**Hand-over note: live-line insulator washing**

The customer is a line-maintenance contractor that equips its own crews and its partners. They wash porcelain insulator strings on live lines from bucket trucks, which can't reach many towers. They want a multirotor drone that carries its own water and pump, and will take 60 a year.

What they need:
- 18 kg of demineralised water aboard, at no more than 95 kg take-off mass.
- 0.3 h in the air, starting with a full tank.
- A jet of at least 6 L/min at 90 bar at the pump. The crew must be able to aim it from 15° up to 35° down without tilting the aircraft.
- The jet leaves at least 1 m ahead of the rotor discs. Nothing that conducts may bridge the last 1.3 m between the aircraft and the metal at the nozzle.
- One stopped rotor must not drop it on the line. If all power fails, it comes down at 7 m/s or less.
- It travels in a van bay 2.5 m long, 1.2 m wide and 1.3 m high. The jet's outboard gear may come off and lie beside it.
- Outdoor work in rain and spray, IP55, -20 to 45 °C, wind to 12 m/s.

It has to run on the battery packs that the crews already charge in their vans: 52.2 V, 38 Ah, 11.3 kg, 160 by 144 mm in plan and 430 mm tall with the handle. The contacts are under an overhang at the top. The number of packs is up to us.

They aim at a build cost below €40,000 each. Our maker is a light-alloy fabrication shop. It can't lay up composites, and all dedicated tooling together must stay within €25,000.

---

**Weight, power and the number of rotors**

The packs and the water set the scale. Two packs weigh 22.6 kg and the water 18 kg, so 95 kg leaves 54 kg for airframe, rotors and washer. My parts sum comes out higher, near 104 kg at take-off with cables, so I size everything for 104 kg: 1,020 N, or 255 N at each of four arms.

A quadrotor with four single rotors is the lightest layout, but one stopped motor ends the flight. Eight separate 1,375 mm rotors in a ring need 1,375 / sin 22.5° = 3.6 m between opposite axes, and so spread 5 m. Four arms with an upper and a lower rotor each spread about 2.8 by 3.1 m. I take those and accept the loss from the lower rotors working in the upper ones' wake. A pod is rated for 450 N with both motors at full power, so about 225 N with one. With one rotor stopped, two opposite pods at 225 N and the other two at 285 N still carry 1,020 N.

Four discs cover 5.94 m². The ideal hover power is 1,020^1.5 / √(2 × 1.225 × 5.94) = 8.5 kW. With a rotor efficiency of 0.6 and a drive efficiency of 0.85 the packs give 16.7 kW, or 320 A. Two packs hold 3.97 kWh, which is 0.24 h to empty and about 0.2 h with a reserve. A third pack would just reach 0.3 h when run flat, but at 115 kg. I stay with two and report the shortfall.

Each rotor takes 1.8 kW at its shaft. The direct-drive motors are rated for 9 N m, so the blades must hover at 1,800 / 9 = 200 rad/s, or 1,900 rpm, or faster. At 48 rpm/V the unloaded limit is 2,500 rpm. That window is narrow. At 450 N a pod the same sum asks 4.2 kW of each motor, just over its 4 kW peak, and at 2,500 rpm that is 16 N m against a peak of 15 N m. So it takes a stronger motor or a lower full thrust. Hover and full thrust then have to be proved on a thrust stand.

The blades have no flapping hinge, so wind bends the motor shaft to and fro once a turn. I estimate 27 N m at 12 m/s. On the 14 mm seat in the bell that is 27,000 / 269 = 100 MPa, reversed for the whole life, so the shaft is hardened and ground stainless 420. The edge of the press fit raises that stress, and the fatigue strength there has still to be worked out. It runs in two sealed 6002 bearings.

**Arms that pass each other**

Open, the aircraft can't enter a 1.2 m bay, so the arms fold through 120°. On upright hinges at this spacing the front and rear pods would want the same room. I lean the hinge axes 7° aft. The rear pods then rise about 140 mm as they fold forward, and the front pods sink as much as they fold back.

At full power the thrust bends the hinge with 450 × 0.745 = 335 N m. The fork's two lugs are 79 mm apart between centres, so each takes 4.2 kN on a 10 mm pin, about 50 MPa in the bore. Fork and knuckle are milled from 7075. A sprung 8 mm pin, 36 mm from the hinge, locks the open arm. Two switches in series report the pin home and the arm open.

The arm is a 50 by 2 mm carbon tube. Where it leaves the knuckle, 633 mm from the rotor axis, it sees 285 N m / 3,480 mm³ = 82 MPa. Tubes and blades are bought, as the maker can't lay up composites.

The fork's four M6 screws pass through the 3 mm web of the side beam into a crossbeam. Two 8 mm spring pins take the twist: 450 × 0.427 = 192 N m over 44 mm is 4.4 kN each, or 183 MPa on the web. 6061-T6 yields at about 240 MPa, so the web holds.

**Keeping the last 1.8 m dry of metal**

The lance is a pultruded glass fibre tube, 25 by 2.5 mm, clamped at its root and again 390 mm further out, where two braces hold it. Aluminium would be stiffer, but it conducts. From the brace yoke to the ferrule at the head there are 1,796 mm with only glass fibre, plastics, rubber and demineralised water. The gap through the air sets that length: with 0.3 m less, the front rotors' carbon blade tips would pass about 1.1 m from the ferrule, short of the 1.3 m asked. The ferrule lies 1.88 m ahead of the front rotors' axes and 0.85 m to the side, which leaves √(1.88² + 0.85²) − 0.69 = 1.37 m. The hose inside has no wire braid.

A servo at the tip would need wires along the lance, or a battery and radio in the field of the line. So the servo stays on the aircraft and moves the nozzle through a 5 mm glass fibre push rod and two equal 24 mm cranks. The jet's line crosses the pitch axis, so the recoil of 2 × 9 MPa × 0.95 mm² = 17 N doesn't load the servo. It has to beat seal friction and about 0.1 N m of pipe weight, with 1.2 N m rated. At the ends of travel that rating pushes the rod with 1.2 / (0.024 × cos 30°) = 58 N. Over its free length of 2.4 m the rod would buckle at 2 N. Eight guides, 280 mm apart, raise that to about 155 N once the rod has bowed against them.

The pump gives 7 L/min at 9 MPa, which is 1.05 kW of water power. At 3,600 rpm and 85% efficiency it needs 3.3 N m. Its 2 kW motor gives 5.3 N m, but a motor this small holds that only for the 2.6 minutes that 18 L lasts. I expect about half for good. A larger motor would add mass that I don't have.

**Frame, tank and tooling money**

The centre frame is two sawn 6061 channels joined by three crossbeams. These are an extrusion with four screw ports, which saves brackets at every joint. The packs slide in from above between folded 5052 bulkheads. Each has two 25 mm² leads a pole to copper bars of 16 by 4.76 mm. Motor cores run through the crossbeams, past the hinge pins and inside the arms.

The landing frame is welded 6061 tube. I allow 3 g on two legs: 104 × 9.81 × 3 / 2 = 1,530 N a leg. It carries the tank low down, with its filler outside the right skid, and the washer on a laminate cradle above it.

Toes of solid 25 mm bar are welded to the skids' front bends. With the packs out and the tank empty, folding only the rear arms moves 2 × 6.8 kg forward by 1.17 m. That brings the centre of gravity of the 63 kg left from about 0.08 m to 0.33 m ahead of the frame's middle, just where the skids bend up, and without toes the aircraft would be close to tipping on its nose. The toes bear as far as 0.44 m. With the centre of gravity 0.6 m up, the aircraft tips where the ground falls (0.44 − 0.33) / 0.6, or about 10°, toward the nose. A toe that takes a leg's 1,530 N bends the skid with 1,530 × 0.025 = 38 N m, or 50 MPa.

The tooling limit decides where moulds go. The pod shell is needed 480 times a year and one shape fits all eight places, so it gets the injection mould. The tank is rotomoulded, as that tool is cheap. Nose, tail, boxes and head cover are needed once per aircraft and are printed in ASA. The channel and crossbeam sections need extrusion dies, and the lance braces a small press tool. The other metal pieces are cut, bent, milled or turned.

**Building it and working on it**

Landing frame first, then tank, washer, centre frame, electrics, arms, covers, propellers, lance and packs. The covers wait until the arms' leads are connected. Once its propeller is off, a motor comes off whole, with its screws turned through windows in the bell. The lance's hose has a quick coupling.

**Check against the brief**

The model that follows doesn't have the dump valve asked for below, which must be in it before release.

- 18 kg of water: met, as the tank holds 26.5 L. 95 kg take-off: missed, at about 104 kg; it holds only with about 9 L aboard. Will the customer accept that mass, or should arming be blocked above 9 L?
- 0.3 h: missed, about 0.2 h with a full tank. Will that do for the customer, as a fill is sprayed in 2.6 minutes?
- 6 L/min at 90 bar: met by the pump's rating, 7 L/min, for one fill at a time. How hot its motor gets at 3.3 N m, and how long it must cool between fills, is to be tested.
- Aim: met, 20° up to 40° down. A jammed nozzle at the servo's 3.5 N m peak would push the rod with 168 N, and it buckles at about 155 N. The servo's torque must be limited, or the guides set closer.
- 1 m ahead of the discs: met, about 1.45 m at 40° down, the worst case.
- 1.3 m of insulation: met, 1,796 mm along the lance and about 1.37 m through the air, from the front rotors' carbon blade tips to the ferrule. The withstand voltage, wet and dry, is to be tested.
- One stopped rotor: missed. The thrust suffices on paper, but the rotor left in that pod needs about 2.9 kW. Below 2,500 rpm that is more than 11 N m, against a rating of 9 N m. A dump valve must empty the tank, but only once the aircraft has backed clear of the line, as water poured over unwashed strings can make them flash over. Its bore, its drive and its lead have to be worked out: through a 15 mm valve in the tank's G1/2 drain 18 L would take over 2 minutes, and the washer's control box has no cable way left. At 86 kg that pod and its opposite can drop to 170 N, with 252 N on the other two, and the 1.9 kW then needed stays within 9 N m from about 2,000 rpm. Both torques, how long the motor bears the higher one until the tank is empty, and control are to be tested.
- 7 m/s without power: not shown yet, even once the canopy is open; the height that it needs to open is to be tested. A 19 m² parachute with a drag coefficient of 2.2 gives √(2 × 1,020 / (1.225 × 2.2 × 19)) = 6.3 m/s, or 6.6 m/s in air at 45 °C. With a coefficient below about 2.0 it would miss, so the canopy's maker has to confirm the 2.2, or the canopy must grow.
- Van bay: met, about 2.2 by 0.9 by 1.15 m with the lance off. The folded blades trail outward, which costs length. The lance is 2.6 m long, so it lies aslant beside the aircraft, with one end about 0.8 m up.
- Wind, IP55 and temperature: to be tested. Below freezing the washer must be drained, so it can't wash there. Does the customer need it to? That would take heating.
- The crews' packs: two of them fit by the sizes given, 160 by 144 by 430 mm. The grooves, latch hole, contacts and 102 mm overhang are my assumptions, to be compared with a real pack. Can the packs give 160 A each in hover?
- €40,000 and €25,000: not costed. Simple extrusions, bought composites, printed covers and a single injection mould serve them, but both totals have to be worked out from quotes before release.

Other trade-offs remain. The lance's tip sags by an estimated 55 mm, though the push rod bends with it and keeps the jet's angle. The front arms fold first and open last, which keeps the weight well over the skids. If the crew folds the rear pair first, with the packs out, only the toes keep the aircraft off its nose; their reach rests on the parts' masses, and is to be checked on the weighed aircraft. As a 10° slope leaves nothing in hand, this stays open: the toes must be longer, or the locks must enforce the folding order. The tank holds 26.5 L to the brim, so a level sender blocks arming above 18 L. One fitted pack keeps the other's empty socket live, so the contacts are sunk in narrow bores.

design.py (build123d, millimetres) builds the pieces and their assembly, and ends with product, the parts list, where each made piece names the folder of its shop programs. Its other words: bodies: what moves as one, the first standing still; joins: how the copies of a body hold; joints: a tree, each at 0 in the pose drawn; stops: copies that meet at the end of a range; loops: pins that close a linkage; cables: drawn only; order: each copy with the way it comes from, and how far; show: about six seconds of the product at work; carries: the load of its use; yearly: how many are made in a year; spec: the ratings, loads, sizes and flows of such a product; drives: what moves each axis; tools: tool points with their payload; balances: it walks, flies, swims or balances; tolerances: datums, sizes and fits that matter, by piece. Part 1 of 4:

FILE: design.py
"""Coaxial multirotor with a high-pressure washer for live insulator strings. X runs along the lance, Y to the left."""

import math
from functools import cache

from build123d import *
from build123d.topology import topo_explore_connected_faces


CUT = Mode.SUBTRACT
SIDES = (-1, 1)
X, Y, Z = Vector(1, 0, 0), Vector(0, 1, 0), Vector(0, 0, 1)
CLEAR = {3: 3.4, 4: 4.5, 5: 5.5, 6: 6.6}  # ISO 273 clearance holes
PITCH = {3: 0.5, 4: 0.7, 5: 0.8, 6: 1, 8: 1.25}  # ISO 261 coarse threads
CLINCH = {4: (5.4, 7.9, 2), 5: (6.4, 8.7, 2), 6: (8.7, 11, 4)}  # self-clinching nuts: hole, body, height
G14, G14_PITCH = 13.157, 1.337  # ISO 228 G1/4
G38 = 16.662  # ISO 228 G3/8, of the same pitch
G12, G12_PITCH = 20.955, 1.814  # ISO 228 G1/2
LEAD_IN = 0.5

# Centre frame; its own X falls toward the nose
FRAME_Z, FRAME_PITCH = 662, 10
FRAME_HALF = 205
BEAM_H, BEAM_W, BEAM_WALL, BEAM_ENDS = 66, 30, 3, (-344, 358)
WEB_Y, FLANGE_Y = FRAME_HALF - BEAM_WALL, 187
HINGE_X, HINGE_Y, TIE_X = 292, 243, -185
CROSS_W, CROSS_H, CROSS_WALL = 50, 59.5, 1.5
PORTS = [(x * 19.5, z * 24) for x in SIDES for z in SIDES]  # M6 screw ports of the extrusion
PORT_DEPTH = 24
SHEAR_PINS, SHEAR_D, SHEAR_L = [(-6, -22), (-6, 22)], 8, 16  # ISO 8752; they take the thrust's twist from fork to web
WAY_D, DUCT_Y, SIGNAL_Y = 25, 170, 60  # cable ways through the crossbeams
DUCT_D, DUCT_WALL, DUCT_ENDS = 24.7, 1.2, (-213, 92)
SENSOR_HOLE, SENSOR_WAY = (232, -6), 14  # passes the lead's plug
SHEET, SHEET_R = 2.28, 2.5
DECK_TOP, DECK_UNDER = -BEAM_H / 2, -BEAM_H / 2 - SHEET
DECK_ENDS = {1: (98, 478), -1: (238, 402)}
DECK_STOP, DECK_STOP_HALF = 95, 110  # the front deck's rear edge takes the batteries' forward thrust
DECK_SCREW_X, COVER_SCREW_X = (140, 200), (140, 245)
LEG_BOLT_X = {1: (254, 347), -1: (-332, -250)}
COVER_SHEET = 1.21

# Nose and tail: station, half width, underside, top, corner radius
COVER_WALL = 2.4
NOSE_ROWS = [(317, 150, -42, BEAM_H / 2, 10), (345, 153, -56, 55, 22), (380, 153, -64, 65, 30), (420, 150, -65, 68, 32),
             (458, 143, -61, 65, 32), (486, 131, -52, 58, 30), (502, 118, -40, 48, 26)]
TAIL_ROWS = [(317, 150, -42, 37, 10), (340, 152, -56, 52, 20), (366, 152, -65, 58, 26), (394, 146, -64, 57, 28),
             (412, 135, -54, 49, 26)]
HOOD_SCREWS = {1: [(x, y * 116) for x in (352, 440) for y in SIDES], -1: [(x, y * 116) for x in (348, 384) for y in SIDES]}
RADAR_X, RADAR_Z, RADAR_D, RADAR_H, RADAR_FEET = 376, 86, 96, 138, 56
CAMERA_X, CAMERA_Z, LENSES = 468, -8, ((-70, 14), (0, 26), (70, 14))  # stereo pair and pilot camera
HUB_AT, HUB_SIZE, HUB_LIFT, HUB_FEET = (392, -48), (110, 100), 12, [(-35, 0), (35, 0)]  # cable hub board in its case
DSUB_AT, DSUB_LOCKS = (25, 38), 25  # IEC 60807-3 D-sub 9 on the hub board
PILOT_AT, PILOT_FEET = (394, 58), (42, 30)  # flight controller
BOARD_T, BOARD_EDGE = 1.6, 4.5
CHUTE_X, CHUTE_HALF, RISER_W = 370, 108, 25
CHUTE = [(-34, 0, 5), (48, 0, 5), (48, 69, 3), (123, 69, 8), (123, 141), (-34, 141)]  # 3.9 L with its lid

# Battery bay, upright in the frame
BAY_HALF, BAY_BOTTOM, BAY_TOP, BAY_SIDE_Y = 85, 475, 718, 156.5
BULKHEAD_HALF, EAR_X, EAR_HALF, EAR_BOLT = 152, 103, 22, 12
TIE_LIP, FINGER_W, FINGER_END = (-100, -112), 20, 9  # the rear bulkhead's top reaches aft to the middle crossbeam
RIVETS = [(140, 492), (140, 545), (140, 598)]
PACK_Y, PACK_L, PACK_W, PACK_BOTTOM, PACK_TOP = 79, 160, 144, 376, 768
GUIDE_T, GUIDE_W, GUIDE_SCREW_Z, LATCH_Z = 8, 30, (500, 625), 560
SOCKET_SCREW_Y, SOCKET_SCREW_Z, SOCKET_Z, POLE_X, POLES = 28, 700, 672, 108, (-21, -7, 7, 21)  # two contacts a pole
LATCH_BLOCK, LATCH_SCREW_Y = (12, 54, 20), 21
FUSE_Z, FUSE_HALF, FUSE_SCREW_Y = 487.5, 30, 9
LINK_X = 142

# Bus bars in the bay ahead of the batteries
BUS_X, BUS_GAP, BUS_W, BUS_T, BUS_HALF = 183, 17, 16, 4.76, 174
CARRIER_T, CARRIER_W, CARRIER_SEAT, BUS_SCREW_Y = 12, 60, 6, 111
BUS_Z = DECK_TOP + CARRIER_T - 2
BUS_TOP = BUS_Z + BUS_T
# Terminals along the plus bar; the minus bar is the same bar turned round
BATTERY_LUGS, MOTOR_LUGS = [y + pole for y in (-PACK_Y, PACK_Y) for pole in POLES[2:]], (-166, -138, 124, 152)
CONVERTER_LUGS, PUMP_LUG = (-42, -18, 30), 6
TERMINALS = [*BATTERY_LUGS, *MOTOR_LUGS, *CONVERTER_LUGS, PUMP_LUG]
LUGS = {"Cable lug": (12, 2, 19, 10), "Branch lug": (10, 1.2, 15, 7), "Converter lug": (10, 0.8, 13, 3.2)}  # width, palm, reach, barrel
CONVERTER_X, CONVERTER_Y, CONVERTER_LEADS = 205, (-64, 0, 64), 25
CONVERTER_FEET = [(BUS_X - CONVERTER_X, 0), (22, -18), (22, 18)]

# Arm hinges
HINGE_LEAN = 7  # aft, so that the folding pods pass over and under the other arms
ARM_SWEEP, ARM_FOLD, ARM_LENGTH = 35, 120, 745
HUB_ASIDE = 90  # a front upper hub is turned on so far while its blades pass the rear pod
ARM_D, ARM_WALL, BOND = 50, 2, 0.2
SLEEVE_D, SLEEVE_DEPTH, SLEEVE_TILT, CHEEK = 60, 66, 4, 28.5
CROSS_BOLTS = (24, 52)
TUBE_START = 46
FORK_BASE, FORK_IN, FORK_OUT = HINGE_Y - FRAME_HALF, 35, 44
HEEL, KNUCKLE_HALF = 24, FORK_IN - 1.1
FOLD_SHORT = math.radians(90 + ARM_SWEEP - ARM_FOLD)
FORK_FLOOR = CHEEK * math.cos(FOLD_SHORT) - HEEL * math.sin(FOLD_SHORT)
PIN_D, BUSH_D, LOCK_R, LOCK_PIN, LOCK_LIFT, WAY_OFFSET = 10, 12, 36, 8, 8, 6
LOCK_HOLE, STOP_SCREW_R, LOCK_THREAD = 8.3, 33, {"Arm": 9, "Battery": 20}
MAGNET_D, MAGNET_H, SENSOR_H = 8, 3, 7

# Motor pods
POD_NECK, POD_LEAN, FRONT_CLOCK = 175, 4, 14
SEAT_HALF, SEAT_TABLE, SEAT_WEB, SEAT_END, SEAT_SHOULDER = 40, 9, 6, 52, 118
SEAT_SLEEVE_D, SEAT_WELL, SEAT_WINDOW = 58, (34, 7), ((-6, 26), (-20, 20))
TUBE_LENGTH = ARM_LENGTH - POD_NECK + SEAT_SHOULDER - TUBE_START
DRIVER_BOLT_X, SHELL_SCREWS = (-14, 34), [(-35, -20), (-35, 20), (40, 10)]
SHELL_WALL, SHELL_WINDOW, PHASE_R = 2, 68, 46.5
BARREL, MOTOR_WELL = [(71.5, 0), (70, 28), (67, 50)], (57, 58)
SHELL_FILLET, SHELL_ROUND = SHELL_WALL / 2, 1.5 * SHELL_WALL  # inside and outside corners
NECK_ROWS = [(-POD_NECK, 29.5, 29.5), (-125, 41.5, 40), (-30, 58, 47)]  # station, half width, half height
NECK_DRAFT = 3.5  # at the parting
VENT_ANGLES = [side * angle for side in SIDES for angle in (66, 78, 90, 102)]

# Motors, heights from the seat's face
MOTOR_CIRCLE, MOTOR_PILOT, MOTOR_D, WELL_D = 52, 40, 113, 14.5
WELL_R, WELL_ARC, WELL_FLOOR, SHAFT_BORE = 25.5, 50, 7, (9, 38)
WELL_DRAIN, WELL_DRAIN_AT = 3, (8, CHEEK + 0.5)  # however the base is turned, each well drains past the seat's edge
BEARING_BORE, BEARING_D, BEARING_W, BEARING_Z = 15, 32, 9, (5, 39)  # 6002-2RS
STATOR_D, STATOR_BORE, STATOR_Z, STATOR_H = 100, 70, 17, 33
YOKE_BORE, YOKE_TOP, BELL_TOP, BELL_SEAT = 107, 61, 64, 14
BASE_OUTSIDE = [(19.45, -2), (19.95, -1.5), (19.95, 0), (33, 0), (33, 6), (56, 6), (56, 10), (37, 10), (37, 17),
                (34.97, 17), (34.97, 49.5), (34.47, 50)]
BASE_INSIDE = [(14, 50), (14, 48), (15.995, 48), (15.995, -1.5), (16.5, -2)]
RING_GROOVE = (33.7, 3.7, 5)  # DIN 472, bore 32
SKIRT_D, SKIRT_Z, YOKE_PIN, YOKE_PIN_Z = YOKE_BORE + 0.09, 51.5, (3, 6), 56.5  # the magnet ring is shrunk on, and pinned
BELL_OUTSIDE = [(10, 48), (10, SKIRT_Z), (SKIRT_D / 2 - LEAD_IN, SKIRT_Z), (SKIRT_D / 2, SKIRT_Z + LEAD_IN), (SKIRT_D / 2, YOKE_TOP),
                (MOTOR_D / 2, YOKE_TOP), (MOTOR_D / 2, BELL_TOP - 1), (MOTOR_D / 2 - 1, BELL_TOP)]
COIL_ROOM = (101, 44, SKIRT_Z, 58)
SEAT_R, RELIEF_R = BEARING_BORE / 2 + 0.003, BEARING_BORE / 2 - 0.1
SHAFT_SEATS = [(SEAT_R, 5), (SEAT_R, 14), (RELIEF_R, 15), (RELIEF_R, 38), (SEAT_R, 39), (SEAT_R, 47.2)]
PRESS_R, TIP_R = BELL_SEAT / 2 + 0.025, BELL_SEAT / 2 - 0.02  # tight in the bell, free in the blade hub
SHAFT = [(9.5, 2.5), (9.5, 5), *SHAFT_SEATS, (PRESS_R, 48), (PRESS_R, 64.2), (TIP_R, 65.35), (TIP_R, 84.5), (TIP_R - LEAD_IN, 85)]
CLIP_GROOVE = (9, 64.2, 65.35)  # DIN 6799
SPACERS, SPACER_L = {"Outer": (31.9, 28), "Inner": (19, 15.1)}, BEARING_Z[1] - BEARING_Z[0] - BEARING_W

# Rotors
ROTOR_D, PIVOT_R = 1375, 48
HUB_T, BRIDGE, HUB_SCREW, PLATE_T = 16.5, (30, 22), 12.5, 4.76
HUB_WEB, HUB_POCKET_X, HUB_POCKET_Y, HUB_POCKET_R, HUB_DRAIN = 4, (18, 27, 40), (17, 14), 4.2, 3
LUG_R, LUG_T, NECK_W, WASHER_T, SHOULDER_D, SHOULDER_L = 17, 10.5, 32, 0.5, 10, 20
SHOULDER_THREAD = 13.25  # ISO 7379
SPRING_D, SPRING_T, SPRING_FREE, SPRING_H = 20, 0.5, 1.15, 0.8  # DIN 2093 C 20, and its fitted height
HUB_GAP = LUG_T + 2 * WASHER_T + SPRING_H
SHOULDER_SEAT = SHOULDER_L - PLATE_T - HUB_GAP
BLADE_Z = BELL_TOP + HUB_T + WASHER_T + LUG_T / 2
BLADE_ROWS = [(28, NECK_W, 0, 9.6), (60, 43, 10, 10), (100, 64, 20, 10), (150, 78, 20, 9.5), (220, 79, 16, 8.5),
              (320, 69, 12.5, 7), (430, 55, 10, 5.5), (540, 41, 8.5, 4), (605, 31, 7.5, 3),
              (ROTOR_D / 2 - PIVOT_R, 18, 7, 2)]  # station, chord, pitch, thickness
STOP_GAP = PIVOT_R - BRIDGE[0]
BLADE_FOLD = round(90 + math.degrees(math.acos(NECK_W / 2 / math.hypot(STOP_GAP, BRIDGE[1])) - math.atan2(BRIDGE[1], STOP_GAP)), 2)
ROTOR_ANGLES = [(16, -1), (8, -31), (23, -28), (-21, -60)]  # upper and lower rotor of each arm, from X

# Landing frame
SKID_D, SKID_WALL, SKID_BEND, SKID_Y, SPLAY = 25, 2, 65, 230, 4.5
SKID_CORNER, LEG_TOP_X = {1: 412, -1: -503}, {1: 302, -1: -282}
TOE_START, TOE_TIP = 30, 440  # from the start of the skid's front bend, and from the frame's middle
SOCKET_FLANGE, SOCKET_HALF, SOCKET_DEPTH, SOCKET_BOLT = 6, 17, 40, 26
BAR_D, BAR_WALL, RAIL_Z, CROSSBAR_Z = 20, 1.5, 221, 251
UPRIGHT_D, UPRIGHT_X = 12, 228
BEARER_X, BEARER_W, BEARER_H, BOX_WALL, TIE_BAR_X = 222, 40, 20, 2, 303
STOOL_W, STOOL_H, STOOL_L, STOOL_Y, STOOL_MITRE, PAD_T = 50, 60, 116, -28, 20, 3
CLAMP_L, CLAMP_BACK, CLAMP_SLIT, CLAMP_HOLES, LANCE_CLAMP_HOLES = 24, 4, 1, (-16, 16), (-19, 19)
CLAMP_H = BAR_D / 2 + CLAMP_BACK

# Tank, heights from its floor
TANK_Z = SKID_D / 2 + BEARER_H / 2 + STOOL_H + PAD_T
TANK_WALL, TANK_EDGE, TANK_H, WING_H, TOWER_H = 3, 10, 140, 116, 176
TANK_NEAR, TANK_FAR = -150, 105
TANK_PLAN = [(270, TANK_NEAR), (270, TANK_FAR), (200, TANK_FAR), (170, 150)]
WING_PLAN = [(165, -265), (205, -190), (205, -100)]
TOWER_PLAN = [(58, -345), (58, -236)]
SPOUT_D, SPOUT_H, BOSS_H = 76, 20, 8
SUMP_Y, SUMP_R, SUMP_DEPTH = 40, (80, 42), 14  # a shallow cone round the drain
TANK_PORTS = {"filler": (0, -290, TOWER_H, 50), "drain": (0, SUMP_Y, -SUMP_DEPTH, 28), "outlet": (22, SUMP_Y, TANK_H, 28),
              "return": (140, 70, TANK_H, 12), "level": (-22, SUMP_Y, TANK_H, 28)}
DIP, DIP_BARB = TANK_H + BOSS_H + SUMP_DEPTH - TANK_WALL - 2, (26, 22)
STRAP_W, STRAP_T = 15, 1.2

# Washer
CRADLE_Z, CRADLE_T, CRADLE_CLAMP_X = RAIL_Z + CLAMP_H, 8, (-254, 266)
CRADLE_TOP = CRADLE_Z + CRADLE_T
PUMP_AT = (315, -40, 182)
LANTERN_L, LANTERN_HALF, LANTERN_BORE, LANTERN_NECK, PUMP_BOLT, PUMP_FLANGE, PUMP_SHAFT = 50, 39, 60, 18, 31, 8, 14
LANTERN_WINDOW = (-12, 12), (36, 57)
MOUNT_D, MOUNT_H = 15, 15
PUMP_MOUNTS = [(x, y * 55) for x in (-22, 20) for y in SIDES]
HANGER_SCREWS = [(x * 10, y * 16) for x in SIDES for y in SIDES]
COUPLING_D, COUPLING_L, COUPLING_SCREW = 28, 40, 11
MANIFOLD_AT, MANIFOLD, GALLERY_Z, GALLERY_D, VALVE_STEP = (250, 165), (120, 26, 30), 16, 6, 30
PUMP_INLET, PUMP_OUTLET, ELBOW_H, ELBOW_STUB, QUICK_COUPLING = 73, 104, 16, 45, 90  # a swaged hose end is rigid for the length of its stub
BOX_AT, BOX, BOX_LIFT, BOX_FEET, BOX_POSTS = (-148, -120), (110, 150, 108), 54, (41, 53), (47, 67)
WASHER_BOARD, WASHER_BOARD_Z, ENTRY_Z, ENTRY_STEP = (70, 124), 10, 50, 7
GASKET_T, GASKET_GAP = 2, 1.4
CONTACTOR_AT = (-230, -150)

# Lance and nozzle head
# Only glass fibre, plastics and demineralised water cross the 1.8 m from the brace clamp to the ferrule
LANCE_D, LANCE_BORE, LANCE_ENDS, LANCE_CLAMP_X, ROOT_CLAMP = 25, 20, (355, 2624), 776, 26
LANCE_CLAMP_H = LANCE_D / 2 + CLAMP_BACK
LANCE_Z = CROSSBAR_Z + BAR_D / 2 + PLATE_T + LANCE_CLAMP_H
BRACE_D, BRACE_WALL, BRACE_SLOPE, BRACE_Y, BRACE_FLAT, BRACE_END = 14, 1.5, 25, (180, 15), 32, 10
STRIP_T, STRIP_R, TAB_L, TAB_HOLE = 3.04, 4, 32, 20
SHED_X, SHED_D, SHED_L = (835, 1115), 36, 14
SWIVEL_X, SWIVEL_BACK, SWIVEL_FRONT, SWIVEL_HALF, SWIVEL_H = 2698, -28, 11, 16, 10.5
FEED_D, FEED_RELIEF = 5, (1, 4)  # a shallow vee round the bore keeps the seal off the port's edge as it goes in
NOZZLE_DIP, NOZZLE_UP, NOZZLE_DOWN = 6, 20, 40
SPINDLE_D, SPINDLE_FLAT, CRANK_FLAT, PIPE_OFFSET, SEAL_Z, BACKUP_T = 12, 8.5, 5, 28, 7, 1.2
SPINDLE = [(11.5, -41.5), (12, -41), (12, -16.1), (5.98, -16.1), (5.98, 28.5), (5.5, 29)]
SPINDLE_GROOVES = [(9.6, -SEAL_Z - 1 - BACKUP_T, 1 - SEAL_Z), (9.6, -2, 2), (9.6, SEAL_Z - 1, SEAL_Z + 1 + BACKUP_T), (9, 16.1, 17.25)]
FERRULE_HALF, FERRULE_X = 16, (-112, -70, -5)  # mouth, end of the collar, end of the tongue
PIPE_D, PIPE_BORE, PIPE_L = 16, 8, 185
PIPE = [(5.3, -9), (6, -8.3), (6, 0), (PIPE_D / 2, 0), (PIPE_D / 2, PIPE_L), (G14 / 2, PIPE_L), (G14 / 2, PIPE_L + 9), (G14 / 2 - 1, PIPE_L + 10)]
HEAD_SCREWS = [(-11, y * 10) for y in SIDES]
HEAD_ENDS, HEAD_SIDES, HEAD_STEP, HEAD_TOPS, HEAD_RIM = (-84, 25), (-45, 37), -22, (54, 42), -17

# Nozzle drive: servo, push rod and crank make a parallelogram behind the lance
SERVO_X, SERVO_FACE, SERVO_EAR, SERVO_BACK = 325, 35, 45.5, 75
SERVO_SCREWS = [(x, z * 5) for x in (-34, 14) for z in SIDES]  # standard servo, 48 x 10 holes
SERVO_FEET, SERVO_TOP, CAMERA_Y = [(-30, 60), (10, 60)], 20, 60
CRANK_R, CRANK_T, CRANK_HUB, CRANK_LEAN = 24, 4.8, 10, (NOZZLE_DOWN - NOZZLE_UP) / 2
ROD_D, ROD_Y, CLEVIS_W, CLEVIS_SLOT, ROD_END = 5, 26, 10, 10, 11  # DIN 71752 G 5 x 10
ROD_GUIDE_X, ROD_GUIDE_W = range(547, SWIVEL_X, 280), 8


def sin(degrees):
    return math.sin(math.radians(degrees))


def cos(degrees):
    return math.cos(math.radians(degrees))


def tan(degrees):
    return math.tan(math.radians(degrees))


def at(place, *point):
    """A point of a placed piece, in the coordinates that it is placed in."""
    return (place * Pos(*point)).position


def way(place, direction=Z):
    return at(place, direction) - place.position


def spot(point, axis=Z, across=None):
    """A place at a point, with its Z along an axis."""
    return Plane(Vector(point), x_dir=across, z_dir=axis).location


def four(x, y):
    return [(a * x, b * y) for a in SIDES for b in SIDES]


FRAME = Pos(0, 0, FRAME_Z) * Rot(0, FRAME_PITCH, 0)
HINGE_AXIS = way(Rot(0, -HINGE_LEAN, 0))
FORK_ARM = Rot(0, 0, -90 - ARM_SWEEP)
KNUCKLE_SLEEVE = Rot(0, SLEEVE_TILT, 0) * Pos(TUBE_START, 0, 0)
SEAT_SLEEVE = Pos(-POD_NECK, 0, 0) * Rot(0, POD_LEAN, 0) * Pos(SEAT_SHOULDER, 0, 0) * Rot(0, 0, 180)
SKIDS = {side: Pos(0, side * SKID_Y, SKID_D / 2) * Rot(side * SPLAY, 0, 0) for side in SIDES}
RAIL_H = (RAIL_Z - SKID_D / 2) / cos(SPLAY)
RAIL_Y = SKID_Y - RAIL_H * sin(SPLAY)
CROSSBAR_H = (CROSSBAR_Z - SKID_D / 2) / cos(SPLAY)
CROSSBAR_HALF = SKID_Y - CROSSBAR_H * sin(SPLAY)


def beam_z(x):
    """Height of the side beams' middle."""
    return FRAME_Z - x * tan(FRAME_PITCH)


def leg(end):
    """The top of a leg, and the way down it, in the skid's own plane."""
    top = at(FRAME, LEG_TOP_X[end], 0, DECK_UNDER - SOCKET_FLANGE - 2)
    top = Vector(top.X, 0, (top.Z - SKID_D / 2) / cos(SPLAY))
    return top, (Vector(SKID_CORNER[end], 0, 0) - top).normalized()


def on_leg(end, height):
    top, down = leg(end)
    return top + down * ((height - top.Z) / down.Z)


def leg_in_frame(end, side):
    """The top of a leg, the way down it, and the way of its cross bolt, in the centre frame."""
    skid, (top, down) = FRAME.inverse() * SKIDS[side], leg(end)
    return at(skid, top), way(skid, down), way(skid, down).cross(Y).normalized()


def tab(angle):
    """Where the tab of a bent strip starts."""
    return Pos(0, 0, STRIP_T + STRIP_R) * Rot(0, -angle, 0) * Pos(0, 0, -STRIP_T - STRIP_R)


YOKE = Pos(LANCE_CLAMP_X - 15, 0, LANCE_Z - LANCE_CLAMP_H) * Rot(0, 180, 0)
BRACE_PLANE = YOKE * tab(BRACE_SLOPE) * Pos(TAB_HOLE, 0, STRIP_T + BRACE_WALL)
LUG_FOOT = spot((TIE_BAR_X - STRIP_T / 2, 0, (SKID_D + BAR_D) / 2), X, Z)
LUG_EYE = at(BRACE_PLANE.inverse() * LUG_FOOT * tab(90 - BRACE_SLOPE), TAB_HOLE, 0, -BRACE_WALL)
LUG_RISE = LUG_EYE.Z / cos(BRACE_SLOPE)
BRACE_RUN = LUG_EYE.X - LUG_RISE * sin(BRACE_SLOPE)
BRACE_SPAN = math.hypot(BRACE_RUN, BRACE_Y[0] - BRACE_Y[1])
BRACE_VENT = BRACE_SPAN - 40


# Features, added to the piece that is being built

def block(x, y, z, mode=Mode.ADD):
    with Locations((sum(x) / 2, sum(y) / 2, sum(z) / 2)):
        Box(abs(x[1] - x[0]), abs(y[1] - y[0]), abs(z[1] - z[0]), mode=mode)


def rod(d, start, axis, length, mode=Mode.ADD):
    with Locations(spot(start, axis)):
        Cylinder(d / 2, length, align=(Align.CENTER, Align.CENTER, Align.MIN), mode=mode)


def hole(d, start, axis, depth, lead_in=0):
    rod(d, start, axis, depth, CUT)
    if lead_in:
        with Locations(spot(start, axis)):
            Cone(d / 2 + lead_in, d / 2, lead_in, align=(Align.CENTER, Align.CENTER, Align.MIN), mode=CUT)


def outline(plane, corners):
    """A polygon; a corner with a third number is rounded to that radius."""
    with BuildSketch(plane, mode=Mode.PRIVATE) as sketch:
        turn = sum(a[0] * b[1] - b[0] * a[1] for a, b in zip(corners, [*corners[1:], corners[0]]))
        Polygon(*[corner[:2] for corner in corners[::1 if turn > 0 else -1]], align=None)
        for u, v, radius in (corner for corner in corners if len(corner) == 3):
            fillet(sketch.vertices().sort_by_distance((u, v, 0))[0], radius)
    return sketch.sketch


def square_to(axis, station):
    """A sketch plane across an axis; its coordinates are y z, x z or x y."""
    return {"x": Plane.YZ.offset(station), "y": Plane.XZ.offset(-station), "z": Plane.XY.offset(station)}[axis]


def prism(axis, span, corners, mode=Mode.ADD):
    extrude(outline(square_to(axis, min(span)), corners), abs(span[1] - span[0]), dir={"x": X, "y": Y, "z": Z}[axis], mode=mode)


def oblong(u, v, radius):
    return [(u[0], v[0], radius), (u[1], v[0], radius), (u[1], v[1], radius), (u[0], v[1], radius)]


def both(half):
    return -half, half


def mirrored(corners):
    """Closes half an outline about its first axis."""
    return [*corners, *[(u, -v, *radius) for u, v, *radius in reversed(corners)]]


def turned(profile, mode=Mode.ADD):
    revolve(outline(Plane.XZ, profile), Axis.Z, mode=mode)


def to_axis(profile, bore=0):
    return [(bore / 2, profile[0][1]), *profile, (bore / 2, profile[-1][1])]


def ring(outside, bore, z0, z1, mode=Mode.ADD):
    turned(to_axis([(outside / 2, z0), (outside / 2, z1)], bore), mode)


def hexagon(flats, z0, z1, mode=Mode.ADD):
    prism("z", (z0, z1), [(flats / 2 / cos(30) * cos(a), flats / 2 / cos(30) * sin(a)) for a in range(0, 360, 60)], mode)


def channel(half, back, tip, thickness, radius):
    """The section of a sheet with both edges bent: back and tip along the first axis, half its width along the second."""
    inside = back + math.copysign(thickness, tip - back)
    return mirrored([(inside, half - thickness, radius), (tip, half - thickness), (tip, half), (back, half, radius + thickness)])


# Centre frame

def web_holes():
    """Holes through a side beam's web: x, z, diameter."""
    holes = [(x + u, v, CLEAR[6]) for x in (-HINGE_X, TIE_X, HINGE_X) for u, v in PORTS]
    for end in SIDES:
        way_out = at(Rot(0, -FRAME_PITCH - HINGE_LEAN, 0), -end * WAY_OFFSET, 0, 0)
        holes += [(end * HINGE_X + way_out.X, way_out.Z, WAY_D), (end * SENSOR_HOLE[0], SENSOR_HOLE[1], SENSOR_WAY)]
        holes += [(end * (HINGE_X - u), v, SHEAR_D) for u, v in SHEAR_PINS]
    upright = [(end * EAR_X, up * EAR_BOLT, 6.2) for end in SIDES for up in SIDES]
    upright += [(-EAR_X, 0, 6), (LINK_X, 0, 6), *[(LINK_X, up * EAR_BOLT, CLEAR[4]) for up in SIDES]]
    for x, rise, d in upright:
        point = at(FRAME.inverse(), x, 0, beam_z(x) + rise)
        holes.append((point.X, point.Z, d))
    return holes


def flange_holes():
    """Holes for clinch nuts in a side beam's flanges: x, upper or lower, thread."""
    return ([(x, -1, 6) for end in SIDES for x in LEG_BOLT_X[end]] + [(x, -1, 4) for x in DECK_SCREW_X]
            + [(x, 1, 4) for x in COVER_SCREW_X])


@cache
def make_left_side_beam():
    with BuildPart() as beam:
        block(BEAM_ENDS, (FRAME_HALF - BEAM_W, FRAME_HALF), both(BEAM_H / 2))
        block(BEAM_ENDS, (0, WEB_Y), both(BEAM_H / 2 - BEAM_WALL), CUT)
        for x, z, d in web_holes():
            hole(d, (x, FRAME_HALF, z), -Y, BEAM_WALL)
        for x, up, thread in flange_holes():
            hole(CLINCH[thread][0], (x, FLANGE_Y, up * BEAM_H / 2), Z * -up, BEAM_WALL)
    return beam.part


def other_hand(piece, plane=Plane.XZ):
    with BuildPart() as twin:
        mirror(piece, about=plane)
    return twin.part


@cache
def make_right_side_beam():
    return other_hand(make_left_side_beam())


@cache
def crossbeam_section():
    (u, v), w, h = PORTS[-1], CROSS_W / 2 - CROSS_WALL, CROSS_H / 2 - CROSS_WALL
    corner = [(w, v - 5.5, 1), (u - 5.5, v - 5.5, 5), (u - 5.5, h, 1)]
    with BuildSketch() as section:
        RectangleRounded(CROSS_W, CROSS_H, 4)
        add(outline(Plane.XY, mirrored([*corner, *[(-a, b, r) for a, b, r in reversed(corner)]])), mode=CUT)
        with Locations(*PORTS):
            Circle(2.5, mode=CUT)
    return section.sketch


@cache
def make_crossbeam():
    section = Plane.XZ * crossbeam_section()
    with BuildPart() as beam:
        extrude(section, WEB_Y, both=True)
        for side in SIDES:
            for x, z in PORTS:
                hole(6, (x, side * WEB_Y, z), Y * -side, PORT_DEPTH)
            for y in (SIGNAL_Y, DUCT_Y):
                hole(WAY_D, (-CROSS_W / 2, side * y, 0), X, CROSS_W)
    return beam.part


@cache
def make_front_crossbeam():
    plain = make_crossbeam()
    with BuildPart() as beam:
        add(plain)
        for x, y in TONGUE_SCREWS:
            hole(4, (x - HINGE_X, y, CROSS_H / 2), -Z, 16)
    return beam.part


@cache
def make_tube(d, bore, length):
    with BuildPart() as tube:
        ring(d, bore, 0, length)
    return tube.part


def make_cable_duct():
    return make_tube(DUCT_D, DUCT_D - 2 * DUCT_WALL, DUCT_ENDS[1] - DUCT_ENDS[0])


def deck(end):
    """A deck is clamped between the side beams and the leg sockets; its tongue runs on into the nose or tail."""
    (root, tip), ear, face = DECK_ENDS[end], max(map(abs, LEG_BOLT_X[end])) + 11, HINGE_X + CROSS_W / 2 - 1
    half = [(root, 204, 4), (ear, 204, 4), (ear, 161, 4), (face, 161, 3), (face, 126, 3), (tip - 14, 126, 6), (tip, 100, 6)]
    prism("z", (0, SHEET), mirrored([(end * x, y, radius) for x, y, radius in half]))
    with Locations(*[(x, side * FLANGE_Y) for x in LEG_BOLT_X[end] for side in SIDES]):
        Hole(CLEAR[6] / 2)
    with Locations(*[(end * x, y) for x, y in HOOD_SCREWS[end]]):
        Hole(CLINCH[4][0] / 2)


def board_holes(size):
    return four(size[0] / 2 - BOARD_EDGE, size[1] / 2 - BOARD_EDGE)


def around(centre, points):
    return [(centre[0] + x, centre[1] + y) for x, y in points]


CARRIER_SCREWS = [(BUS_X, y) for y in CONVERTER_Y]
CONVERTER_SCREWS = [foot for y in CONVERTER_Y for foot in around((CONVERTER_X, y), CONVERTER_FEET[1:])]
HUB_SCREWS = around(HUB_AT, HUB_FEET)
CAMERA_SCREWS = [(CAMERA_X, side * 40) for side in SIDES]
CHUTE_SCREWS = around((-CHUTE_X, 0), four(20, 80))
PILOT_MOUNTS = around(PILOT_AT, four(*PILOT_FEET))
DECK_SCREWS = [(x, side * FLANGE_Y) for x in DECK_SCREW_X for side in SIDES]
COVER_SCREWS = [(x, side * FLANGE_Y) for x in COVER_SCREW_X for side in SIDES]
TONGUE_SCREWS = [(HINGE_X + PORTS[-1][0], y) for y in range(-120, 121, 80)]
TIE_SCREWS = [(x - HINGE_X + TIE_X, y) for x, y in TONGUE_SCREWS]
FEED_HOLE = (122, 0)


@cache
def make_front_deck():
    with BuildPart() as plate:
        deck(1)
        root = DECK_ENDS[1][0]
        prism("z", (0, SHEET), mirrored([(DECK_STOP, DECK_STOP_HALF, 4), (root, DECK_STOP_HALF + 10)]))
        with Locations(*DECK_SCREWS, *CARRIER_SCREWS, *CONVERTER_SCREWS, *CAMERA_SCREWS, *PILOT_MOUNTS, *HUB_SCREWS):
            Hole(CLEAR[4] / 2)
        with Locations(*[(CONVERTER_X + CONVERTER_LEADS, y) for y in CONVERTER_Y]):
            Hole(8)
        with Locations(FEED_HOLE):
            Hole(WAY_D / 2)
    return plate.part


@cache
def make_rear_deck():
    with BuildPart() as plate:
        deck(-1)
        with Locations(*CHUTE_SCREWS):
            Hole(CLEAR[4] / 2)
    return plate.part


@cache
def make_bay_cover():
    with BuildPart() as cover:
        prism("z", (0, COVER_SHEET), mirrored([(85, 34, 2), (137, 34, 12), (137, 124, 12), (85, 124, 2), (85, 200, 5), (316, 200, 5)]))
        with Locations(*COVER_SCREWS, *TONGUE_SCREWS):
            Hole(CLEAR[4] / 2)
    return cover.part


def hood(rows, screws):
    """A lofted cup that slides over a deck's tongue, with screw wells under the deck."""
    def sections(inset):
        shifts = [-inset / 4, *[0] * (len(rows) - 2), -inset]
        return [outline(square_to("x", x + shift), oblong(both(half - inset), (z0 + inset, z1 - inset), radius - inset))
                for (x, half, z0, z1, radius), shift in zip(rows, shifts)]

    skin = loft(sections(0))
    wells = [Solid.make_cylinder(7.5, 40, Plane((x, y, DECK_UNDER), z_dir=-Z)) for x, y in screws]
    add(loft(sections(COVER_WALL), mode=Mode.PRIVATE).cut(*wells), mode=CUT)
    extrude(sections(1.4)[0], 3, dir=X, mode=CUT)
    for x, y in screws:
        hole(CLEAR[4], (x, y, DECK_UNDER), -Z, 4)
        hole(10, (x, y, DECK_UNDER - 4), -Z, 40)
    return skin


RADAR_HOLES = four(CLAMP_HOLES[1], RADAR_FEET)


@cache
def make_nose_cover():
    with BuildPart() as cover:
        skin = hood(NOSE_ROWS, HOOD_SCREWS[1])
        plinth = [outline(square_to("z", z), oblong((RADAR_X - x, RADAR_X + x), both(y), r)) for z, x, y, r in ((50, 36, 82, 20), (RADAR_Z, 25, 67, 9))]
        add(loft(plinth, mode=Mode.PRIVATE) - Pos(0, 0, -1) * skin)
        hole(20, (RADAR_X, 0, RADAR_Z), -Z, 35)  # passes the radar's plug
        for x, y in RADAR_HOLES:
            hole(6, (RADAR_X + x, y, RADAR_Z), -Z, 11)
        for y, d in LENSES:
            hole(d + 2, (490, y, CAMERA_Z), X, 20)
        for y in range(-60, 61, 20):  # cooling slots under the avionics
            prism("z", (-70, -50), oblong((392, 446), (y - 3, y + 3), 2.5), CUT)
        # A tongue, clamped under the bay cover, carries the nose and sheds rain
        rim, under = NOSE_ROWS[0][0], CROSS_H / 2 + 0.05
        block((rim - 18, rim + 0.5), both(138), (under, BEAM_H / 2))
        gusset = outline(Plane.XZ, [(rim, under), (rim + 2, under), (rim + 28, 62), (rim, 62)])
        add(extrude(gusset, 138, both=True, mode=Mode.PRIVATE) & skin)
        for x, y in TONGUE_SCREWS:
            hole(CLEAR[4] + 0.3, (x, y, under), Z, 4)
    return cover.part


@cache
def make_tail_cover():
    with BuildPart() as cover:
        hood(TAIL_ROWS, HOOD_SCREWS[-1])
        prism("z", (20, 70), oblong((300, CHUTE_X - CHUTE[0][0] + 1), both(CHUTE_HALF + 1), 2), CUT)  # the parachute fires upward
        for y in range(-60, 61, 20):
            prism("z", (-70, -50), oblong((358, 390), (y - 3, y + 3), 2.5), CUT)
    return cover.part


# Battery bay

def bay_tie(foot):
    """A lip, bent aft, whose four fingers are screwed to the middle crossbeam and hold the bay fore and aft."""
    under, (root, lip), tip = CROSS_H / 2, TIE_LIP, TIE_SCREWS[0][0] - FINGER_END

    def skin(x, height, radius):
        end = at(FRAME, root, 0, height)
        return [(x, foot), (x, beam_z(x) + height / cos(FRAME_PITCH), radius), (end.X, end.Z)]

    outside, inside = skin(-BAY_HALF, under + SHEET, SHEET_R + SHEET), skin(-BAY_HALF - SHEET, under, SHEET_R)
    prism("y", both(BULKHEAD_HALF), outside + inside[::-1])
    plan = [(lip, BULKHEAD_HALF, 4), (root, BULKHEAD_HALF), (root, -BULKHEAD_HALF), (lip, -BULKHEAD_HALF, 4)]
    for _, y in TIE_SCREWS:
        right, left = y - FINGER_W / 2, y + FINGER_W / 2
        plan += [(lip, right, 5), (tip, right, 4), (tip, left, 4), (lip, left, 5)]
    extrude(outline(Plane(FRAME).offset(under), plan), SHEET, dir=way(FRAME))
    for x, y in TIE_SCREWS:
        hole(CLEAR[4] + 0.3, at(FRAME, x, y, under), way(FRAME), SHEET)


def bulkhead(end):
    middle = beam_z(end * EAR_X)
    with BuildPart() as plate:
        prism("z", (middle - EAR_HALF, middle + EAR_HALF), channel(WEB_Y, end * BAY_HALF, end * (EAR_X + 10), SHEET, SHEET_R))
        prism("x", (end * BAY_HALF, end * (BAY_HALF + SHEET)), oblong(both(BULKHEAD_HALF), (BAY_BOTTOM, BAY_TOP - 2 if end > 0 else middle), 4))
        if end < 0:
            bay_tie(middle)
        prism("x", both(EAR_X), oblong(both(52), (BAY_BOTTOM + 25, BAY_TOP - (35 if end < 0 else 115)), 15), CUT)
        for side in SIDES:
            holes = [(DUCT_Y, beam_z(end * BAY_HALF), WAY_D + 2), *[(y, z, 4.1) for y, z in RIVETS]]
            holes += [(PACK_Y, z, CLEAR[4]) for z in GUIDE_SCREW_Z]
            if end < 0:
                holes += [(PACK_Y, LATCH_Z, 12.5), *[(PACK_Y + y, LATCH_Z, CLEAR[4]) for y in both(LATCH_SCREW_Y)]]
                hole(6, (-EAR_X, side * WEB_Y, middle), Y * -side, SHEET)
            else:
                holes += [(PACK_Y + y, SOCKET_SCREW_Z, CLEAR[4]) for y in both(SOCKET_SCREW_Y)]
                hole(CLEAR[4], (BAY_HALF, FEED_HOLE[1] + side * FUSE_SCREW_Y, FUSE_Z), X, SHEET)
            for y, z, d in holes:
                hole(d, (end * BAY_HALF, side * y, z), X * end, SHEET)
            for rise in both(EAR_BOLT):
                hole(CLINCH[5][0], (end * EAR_X, side * WEB_Y, middle + rise), Y * -side, SHEET)
    return plate.part


@cache
def make_front_bulkhead():
    return bulkhead(1)


@cache
def make_rear_bulkhead():
    return bulkhead(-1)


@cache
def make_bay_side():
    half = BAY_HALF + SHEET + COVER_SHEET
    with BuildPart() as panel:
        prism("z", (BAY_BOTTOM, 610), channel(half, BAY_SIDE_Y, 130, COVER_SHEET, 1.5))
        prism("x", (BAY_SIDE_Y - COVER_SHEET, BAY_SIDE_Y), oblong(both(80), (600, 690), 4))
        for y in range(-54, 55, 18):  # cooling slots
            prism("x", (150, 160), oblong((y - 2.5, y + 2.5), (505, 585), 2), CUT)
        for x, z in RIVETS:
            hole(4.1, (x, -half, z), Y, 2 * half)
    return panel.part


@cache
def make_battery_guide():
    with BuildPart() as guide:
        block((-GUIDE_T, 0), both(GUIDE_W / 2), (BAY_BOTTOM, BAY_TOP))
        for z, d in ((GUIDE_SCREW_Z[0], 4), (GUIDE_SCREW_Z[1], 4), (LATCH_Z, 13)):
            hole(d, (0, 0, z), -X, GUIDE_T)
    return guide.part


@cache
def make_latch_block():
    thickness, width, height = LATCH_BLOCK
    with BuildPart() as latch:
        block((0, thickness), both(width / 2), both(height / 2))
        for y, d in ((-LATCH_SCREW_Y, 4), (0, 12), (LATCH_SCREW_Y, 4)):
            hole(d, (0, y, 0), X, thickness)
    return latch.part


@cache
def make_fuse_holder():
    with BuildPart() as holder:
        prism("x", (0, 27), oblong(both(14), both(FUSE_HALF), 4))
        prism("x", (27, 32), oblong(both(15), both(FUSE_HALF + 1), 5))  # lid
        for y in both(FUSE_SCREW_Y):
            hole(4, (0, y, 0), X, 10)
    return holder.part


@cache
def make_battery():
    groove = BAY_HALF - GUIDE_T - 0.5
    with BuildPart() as pack:
        prism("z", (PACK_BOTTOM, BAY_TOP), oblong(both(PACK_L / 2), both(PACK_W / 2), 12))
        chamfer(pack.edges().group_by(Axis.Z)[0], 6)
        for end in SIDES:
            block((end * groove, end * BAY_HALF), both(GUIDE_W / 2 + 0.5), (PACK_BOTTOM, BAY_TOP), CUT)
            for z in range(PACK_BOTTOM + 22, BAY_BOTTOM - 10, 16):
                block(both(58), (end * (PACK_W / 2 - 2), end * PACK_W), (z, z + 5), CUT)
        prism("y", both(PACK_W / 2), [(-90, BAY_TOP), (176, BAY_TOP, 4), (182, PACK_TOP - 6, 10), (104, PACK_TOP - 6, 4), (96, 742, 3),
                                      (86, 742, 3), (76, PACK_TOP, 6), (-82, PACK_TOP, 10)])
        prism("y", both(12), [(-66, PACK_TOP), (-52, 806, 12), (52, 806, 12), (66, PACK_TOP), (52, PACK_TOP), (43, 794, 6),
                              (-43, 794, 6), (-52, PACK_TOP)])
        block((POLE_X - 9.5, POLE_X + 9.5), both(31.5), (BAY_TOP - 20, BAY_TOP))  # shrouds the pins, which are dead until the pack is in and switched on
        block((POLE_X - 7.5, POLE_X + 7.5), both(29.5), (BAY_TOP - 20, BAY_TOP), CUT)
        for y in POLES:
            rod(7, (POLE_X, y, BAY_TOP), -Z, 18)
        hole(LOCK_PIN + 1.2, (-groove, 0, LATCH_Z), X, 9)
    return pack.part


def socket_drain(x, y):
    hole(3, (x, y, BAY_TOP - 24), X, 30)


@cache
def make_battery_socket():
    """The other pack keeps an empty socket live, so its contacts lie sunk in a tower, each in a drained bore of its own."""
    back = BAY_HALF + SHEET
    with BuildPart() as socket:
        prism("z", (SOCKET_Z, BAY_TOP - 0.5), oblong((back, 134), both(40), 4))
        block((POLE_X - 10, POLE_X + 10), both(40), (BAY_TOP - 20.5, BAY_TOP), CUT)
        prism("z", (SOCKET_Z, BAY_TOP - 0.5), oblong((POLE_X - 7, POLE_X + 7), both(29), 2))
        for y in both(SOCKET_SCREW_Y):
            hole(4, (back, y, SOCKET_SCREW_Z), X, 10)
        for y in POLES:
            hole(10, (POLE_X, y, SOCKET_Z), Z, BAY_TOP - 6.5 - SOCKET_Z)
            hole(7.6, (POLE_X, y, BAY_TOP - 0.5), -Z, 6, 1)
            socket_drain(POLE_X, y)
    return socket.part


@cache
def make_socket_contact():
    with BuildPart() as contact:
        ring(10, 0, SOCKET_Z, BAY_TOP - 6.5)
        hole(7.05, (0, 0, BAY_TOP - 6.5), -Z, 19.5, LEAD_IN)
        socket_drain(0, 0)
    return contact.part


@cache
def make_bus_carrier():
    with BuildPart() as carrier:
        block(both(CARRIER_W / 2), both(BUS_HALF), (0, CARRIER_T))
        for x in both(BUS_GAP):
            block((x - BUS_W / 2 - 0.25, x + BUS_W / 2 + 0.25), both(BUS_HALF), (BUS_Z - DECK_TOP, CARRIER_T), CUT)
        with Locations(*four(BUS_GAP, BUS_SCREW_Y)):
            Hole(2)
        with Locations(*[(0, y, CARRIER_T) for y in CONVERTER_Y]):
            CounterBoreHole(CLEAR[4] / 2, 4.5, CARRIER_T - CARRIER_SEAT)
        with Locations(*[(pole * BUS_GAP, pole * y, BUS_Z - DECK_TOP) for pole in SIDES for y in TERMINALS]):  # room for the screws' tips
            Hole(3.5, 2)
    return carrier.part


@cache
def make_bus_bar():
    with BuildPart() as bar:
        prism("z", (0, BUS_T), oblong(both(BUS_W / 2), both(BUS_HALF), 2))
        for y in both(BUS_SCREW_Y):
            hole(CLEAR[4], (0, y, 0), Z, BUS_T)
        for y in TERMINALS:
            hole(5, (0, y, 0), Z, BUS_T)
    return bar.part


@cache
def make_cable_lug(width, palm, reach, barrel):
    with BuildPart() as lug:
        prism("z", (0, palm), oblong((-width / 2, reach), both(width / 2), 3))
        rod(barrel, (7, 0, (palm + barrel) / 2), X, reach - 7)
        Hole(2.65)
    return lug.part


@cache
def make_converter():
    with BuildPart() as case:
        prism("z", (-135, 0), oblong(both(35), both(31), 9))
        chamfer(case.edges().group_by(Axis.Z)[0], 6)
        for x, y in ((x, y) for x in both(33) for y in range(-18, 19, 12)):
            block((x - 5, x + 5), (y - 3, y + 3), (-135, -16), CUT)
        for x, y in CONVERTER_FEET:
            hole(4, (x, y, 0), -Z, 10)
    return case.part


@cache
def make_flight_controller():
    with BuildPart() as case:
        prism("z", (0, 4), oblong(both(50), both(38), 6))
        prism("z", (4, 30), oblong(both(35), both(38), 4))
        for y in range(-30, 31, 6):
            block(both(35), (y - 1.5, y + 1.5), (23, 30), CUT)
        with Locations(*four(*PILOT_FEET)):
            Hole(CLEAR[4] / 2)
    return case.part


@cache
def make_board(size):
    with BuildPart() as board:
        block(both(size[0] / 2), both(size[1] / 2), (0, BOARD_T))
        with Locations(*board_holes(size)):
            Hole(1.6)
    return board.part


@cache
def make_hub_board():
    plain = make_board(HUB_SIZE)
    with BuildPart() as board:
        add(plain)
        with Locations(*around(DSUB_AT, [(x, 0) for x in both(DSUB_LOCKS / 2)])):
            Hole(1.6)
    return board.part


@cache
def make_hub_case():
    # filled with polyurethane up to the collars of the sealed plugs; the resin is not drawn
    x, y = HUB_SIZE[0] / 2 + 1, HUB_SIZE[1] / 2 + 1
    with BuildPart() as case:
        prism("z", (0, HUB_LIFT + 8), oblong(both(x + 2), both(y + 2), 4))
        prism("z", (2, HUB_LIFT + 8), oblong(both(x), both(y), 2), CUT)
        for u, v in board_holes(HUB_SIZE):
            rod(8.5, (u, v, 0), Z, HUB_LIFT)
            hole(4, (u, v, HUB_LIFT), -Z, 7.5)
        for u, v in HUB_FEET:
            rod(12, (u, v, 0), Z, 8.4)
            hole(5, (u, v, 0), Z, 7)
    return case.part


@cache
def make_camera_set():
    with BuildPart() as case:
        prism("x", (-12, 16), oblong(both(88), (0, 46), 5))
        for y, d in LENSES:
            rod(d, (16, y, CAMERA_Z - DECK_TOP), X, 22)
            hole(d - 5, (38, y, CAMERA_Z - DECK_TOP), -X, 1.5)
        for _, y in CAMERA_SCREWS:
            hole(4, (0, y, 0), Z, 10)
    return case.part


@cache
def make_radar():
    with BuildPart() as radar:
        turned(to_axis([(34, 3), (RADAR_D / 2 - 2, 18), (RADAR_D / 2 - 2, 36), (RADAR_D / 2, 36), (RADAR_D / 2, RADAR_H, 18)]))
        prism("z", (0, 5), oblong(both(23), both(RADAR_FEET + 9), 7))
        with Locations(*RADAR_HOLES):
            Hole(CLEAR[5] / 2)
    return radar.part


@cache
def make_parachute():
    """19 m2 of canopy at a drag coefficient of 2.2 lower the filled aircraft, 104 kg, at 6.3 m/s."""
    (front, top), (back, _) = CHUTE[-2:]
    with BuildPart() as canister:
        prism("y", both(CHUTE_HALF), CHUTE)
        prism("z", (top, top + 8), oblong((back - 1, front + 1), both(CHUTE_HALF + 1), 3))  # lid
        chamfer(canister.edges().group_by(Axis.Z)[-1], 2)
        for x, y in CHUTE_SCREWS:
            hole(4, (x + CHUTE_X, y, 0), Z, 10)
    return canister.part


@cache
def make_parachute_riser():
    # takes the opening shock to the rear crossbeam
    with BuildPart() as riser:
        prism("y", both(RISER_W / 2), oblong(both(CROSS_W / 2 + STRAP_T), both(CROSS_H / 2 + STRAP_T), 4 + STRAP_T))
        block((HINGE_X - CHUTE_X + CHUTE[1][0], 0), both(RISER_W / 2), (10, 10 + STRAP_T))
        prism("y", both(RISER_W / 2), oblong(both(CROSS_W / 2), both(CROSS_H / 2), 4), CUT)
    return riser.part


@cache
def make_antenna(d, height, screw_hole, depth):
    """A rod on a foot that is screwed to the side beam."""
    with BuildPart() as antenna:
        rod(d - 1, (d / 2, 0, 0), Z, height)
        fillet(antenna.edges().group_by(Axis.Z)[-1], d / 4)
        prism("z", both(22), oblong((0, d), both(d / 2), 3))
        for z in both(EAR_BOLT):
            hole(screw_hole, (0, 0, z), X, depth)
    return antenna.part


# Arms

FORK_BOLTS, FORK_PINS = ([at(Rot(0, FRAME_PITCH + HINGE_LEAN, 0), x, 0, z) for x, z in holes] for holes in (PORTS, SHEAR_PINS))
FORK_SEAT = FORK_FLOOR + 6.3

@cache
def make_right_hinge_fork():
    """The post's slanted face stops the open arm, the floor the folded one."""
    stop = [at(FORK_ARM, along, -CHEEK, 0) for along in (0, 60)]
    lock = at(FORK_ARM, LOCK_R, 0, -FORK_OUT)
    with BuildPart() as fork:
        prism("z", both(FORK_OUT), [(35, FORK_BASE), (35, 20, 8), (-13, -46, 13), (-34, -43, 12), (-53, -16, 6), (-43, FORK_BASE)])
        prism("y", (-60, FORK_FLOOR), oblong((-33, 50), both(FORK_IN), 8.5), CUT)
        prism("z", both(FORK_IN), [*[(p.X, p.Y) for p in stop], (stop[1].X, -60), (stop[0].X, -60)], CUT)
        for up in SIDES:
            hole(PIN_D, (0, 0, up * FORK_OUT), Z * -up, FORK_OUT, LEAD_IN)
        hole(12, lock, Z, 2 * FORK_OUT)  # M12 x 1.5 in both lugs, as the fork is turned over between front and rear
        hole(8, at(FORK_ARM, STOP_SCREW_R, -CHEEK, 0), way(FORK_ARM, -Y), 20)  # a set screw takes the play out of the lock
        hole(WAY_D, (WAY_OFFSET, FORK_FLOOR, 0), Y, 20)
        for bolt in FORK_BOLTS:
            hole(CLEAR[6], bolt + Y * FORK_FLOOR, Y, 20)
            hole(11, bolt + Y * FORK_FLOOR, Y, FORK_SEAT - FORK_FLOOR)
        for pin in FORK_PINS:
            hole(SHEAR_D, pin + Y * FORK_BASE, -Y, SHEAR_L)
    return fork.part


@cache
def make_left_hinge_fork():
    return other_hand(make_right_hinge_fork(), Plane.XY)


def sleeve(place, d, cable_way):
    """The socket in which an arm tube is bonded and cross-bolted; its floor is at the place, its mouth toward X."""
    out = way(place, X)
    with Locations(place * Pos(50, 0, 0)):
        Box(100, 100, 120, mode=CUT)
    rod(d, place.position, out, SLEEVE_DEPTH)
    for side in SIDES:
        block(both(200), (side * CHEEK, side * 40), both(60), CUT)
    hole(ARM_D + BOND, at(place, SLEEVE_DEPTH, 0, 0), -out, SLEEVE_DEPTH, LEAD_IN)
    hole(36, place.position, -out, cable_way)
    for x in CROSS_BOLTS:
        hole(5.2, at(place, x, -CHEEK, 0), way(place, Y), 2 * CHEEK)


@cache
def make_arm_knuckle():
    top = KNUCKLE_HALF
    with BuildPart() as knuckle:
        prism("z", both(top), mirrored([(-17, 14, 14), (HEEL, CHEEK), (55, CHEEK)]))
        prism("y", both(CHEEK), oblong((-40, 29), both(22.5), 7), CUT)
        sleeve(KNUCKLE_SLEEVE, SLEEVE_D, 26)
        for up in SIDES:
            hole(BUSH_D, (0, 0, up * top), Z * -up, top, LEAD_IN)
            hole(LOCK_HOLE, (LOCK_R, 0, up * top), Z * -up, top, LEAD_IN)
    return knuckle.part


PIN = [(7.5, 4), (8, 3.5), (8, 0), (PIN_D / 2 - 0.015, 0), (PIN_D / 2 - 0.015, 2 - 2 * FORK_OUT), (4.5, 1.5 - 2 * FORK_OUT),
       (4, 1.5 - 2 * FORK_OUT), (4, -12.5 - 2 * FORK_OUT), (3, -13.5 - 2 * FORK_OUT)]


@cache
def make_hinge_pin():
    with BuildPart() as pin:
        turned(to_axis(PIN))
        for side in SIDES:  # spanner flats
            block((side * 6.5, side * 9), both(9), (0, 4), CUT)
    return pin.part


@cache
def make_hinge_bush():
    with BuildPart() as bush:
        turned(to_axis([(BUSH_D / 2, -11), (BUSH_D / 2, 0), (9, 0), (9, 1)], PIN_D + 0.03))
    return bush.part


@cache
def make_lock_body(thread):
    with BuildPart() as body:
        turned(to_axis([(6, -thread), (6, 0), (7, 0), (7, 14)]))
        hexagon(17, 0, 6)
        Hole(LOCK_PIN / 2)
        hole(10, (0, 0, 2), Z, LOCK_LIFT + 2)
    return body.part


@cache
def make_lock_pin(thread):
    r, tip = LOCK_PIN / 2 - 0.03, -thread - LOCK_LIFT
    with BuildPart() as pin:
        turned(to_axis([(r - 0.6, tip), (r, tip + 1), (r, 2), (4.9, 2), (4.9, 4), (r, 4), (r, 14), (7, 14), (7, 19), (12.5, 22), (12.5, 27, 3)]))
    return pin.part


@cache
def make_lock_sensor():
    """Clips on the plunger's body, and switches when the magnet in the pin is home."""
    with BuildPart() as sensor:
        ring(18, 14, 6, 13)
        block((7, 24), both(3.5), (6, 13))
        block((-10, 0), both(3), (6, 13), CUT)
    return sensor.part


@cache
def make_arm_sensor():
    """Screwed into the fork's upper lug; it closes only over the magnet in the knuckle, with the arm fully open."""
    with BuildPart() as sensor:
        rod(12, (0, 0, 0), -Z, FORK_OUT - FORK_IN)
        hexagon(17, 0, SENSOR_H)
    return sensor.part


@cache
def make_arm_tube(clock):
    """Roll-wrapped carbon tube; the outer bolt holes are clocked to cant the rotors."""
    with BuildPart() as tube:
        rod(ARM_D, (0, 0, 0), X, TUBE_LENGTH)
        hole(ARM_D - 2 * ARM_WALL, (0, 0, 0), X, TUBE_LENGTH)
        for x in CROSS_BOLTS:
            for station, across in ((x, Y), (TUBE_LENGTH - x, way(Rot(clock, 0, 0), Y))):
                hole(5.2, X * station - across * ARM_D, across, 2 * ARM_D)
    return tube.part


MOTOR_HOLES = four(MOTOR_CIRCLE / 2 * cos(45), MOTOR_CIRCLE / 2 * cos(45))


@cache
def make_motor_seat():
    """Two tables for the motors, and a web between them that cools both controllers."""
    with BuildPart() as seat:
        prism("z", both(SEAT_HALF), mirrored([(-65, CHEEK), (28, CHEEK, 10), (SEAT_END, 12, 6)]))
        for side in SIDES:
            prism("y", (side * SEAT_WEB / 2, side * CHEEK), oblong((-48, 70), both(SEAT_HALF - SEAT_TABLE), 8.5), CUT)
        prism("y", both(CHEEK), oblong((-48, -30), (-29, 14), 8.5), CUT)
        prism("y", both(CHEEK), oblong(*SEAT_WINDOW, 8.5), CUT)
        sleeve(SEAT_SLEEVE, SEAT_SLEEVE_D, 18)
        for up in SIDES:
            hole(MOTOR_PILOT, (0, 0, up * SEAT_HALF), Z * -up, 2.5, LEAD_IN)
            hole(SEAT_WELL[0], (0, 0, up * SEAT_HALF), Z * -up, SEAT_WELL[1])
            for x, y in MOTOR_HOLES:
                hole(6, (x, y, up * SEAT_HALF), Z * -up, SEAT_TABLE)
            for x, y in SHELL_SCREWS:
                hole(3, (x, up * y, up * SEAT_HALF), Z * -up, SEAT_TABLE)
        for x in DRIVER_BOLT_X:
            hole(CLEAR[4], (x, -SEAT_WEB / 2, 0), Y, SEAT_WEB)
    return seat.part


@cache
def make_motor_controller():
    """Potted, in a finned case, with the navigation lamp at its outer end."""
    with BuildPart() as case:
        prism("y", (0, 24), oblong((-28, 50), both(27), 4))
        for z in (-22, -16, -10, 10, 22):
            block((-28, 50), (17, 24), (z - 1.5, z + 1.5), CUT)
        prism("x", (50, 62), oblong((1, 14), both(10), 3))
        for x in DRIVER_BOLT_X:
            hole(CLEAR[4], (x, 0, 0), Y, 24)
            hole(14, (x, 14, 0), Y, 10)
    return case.part
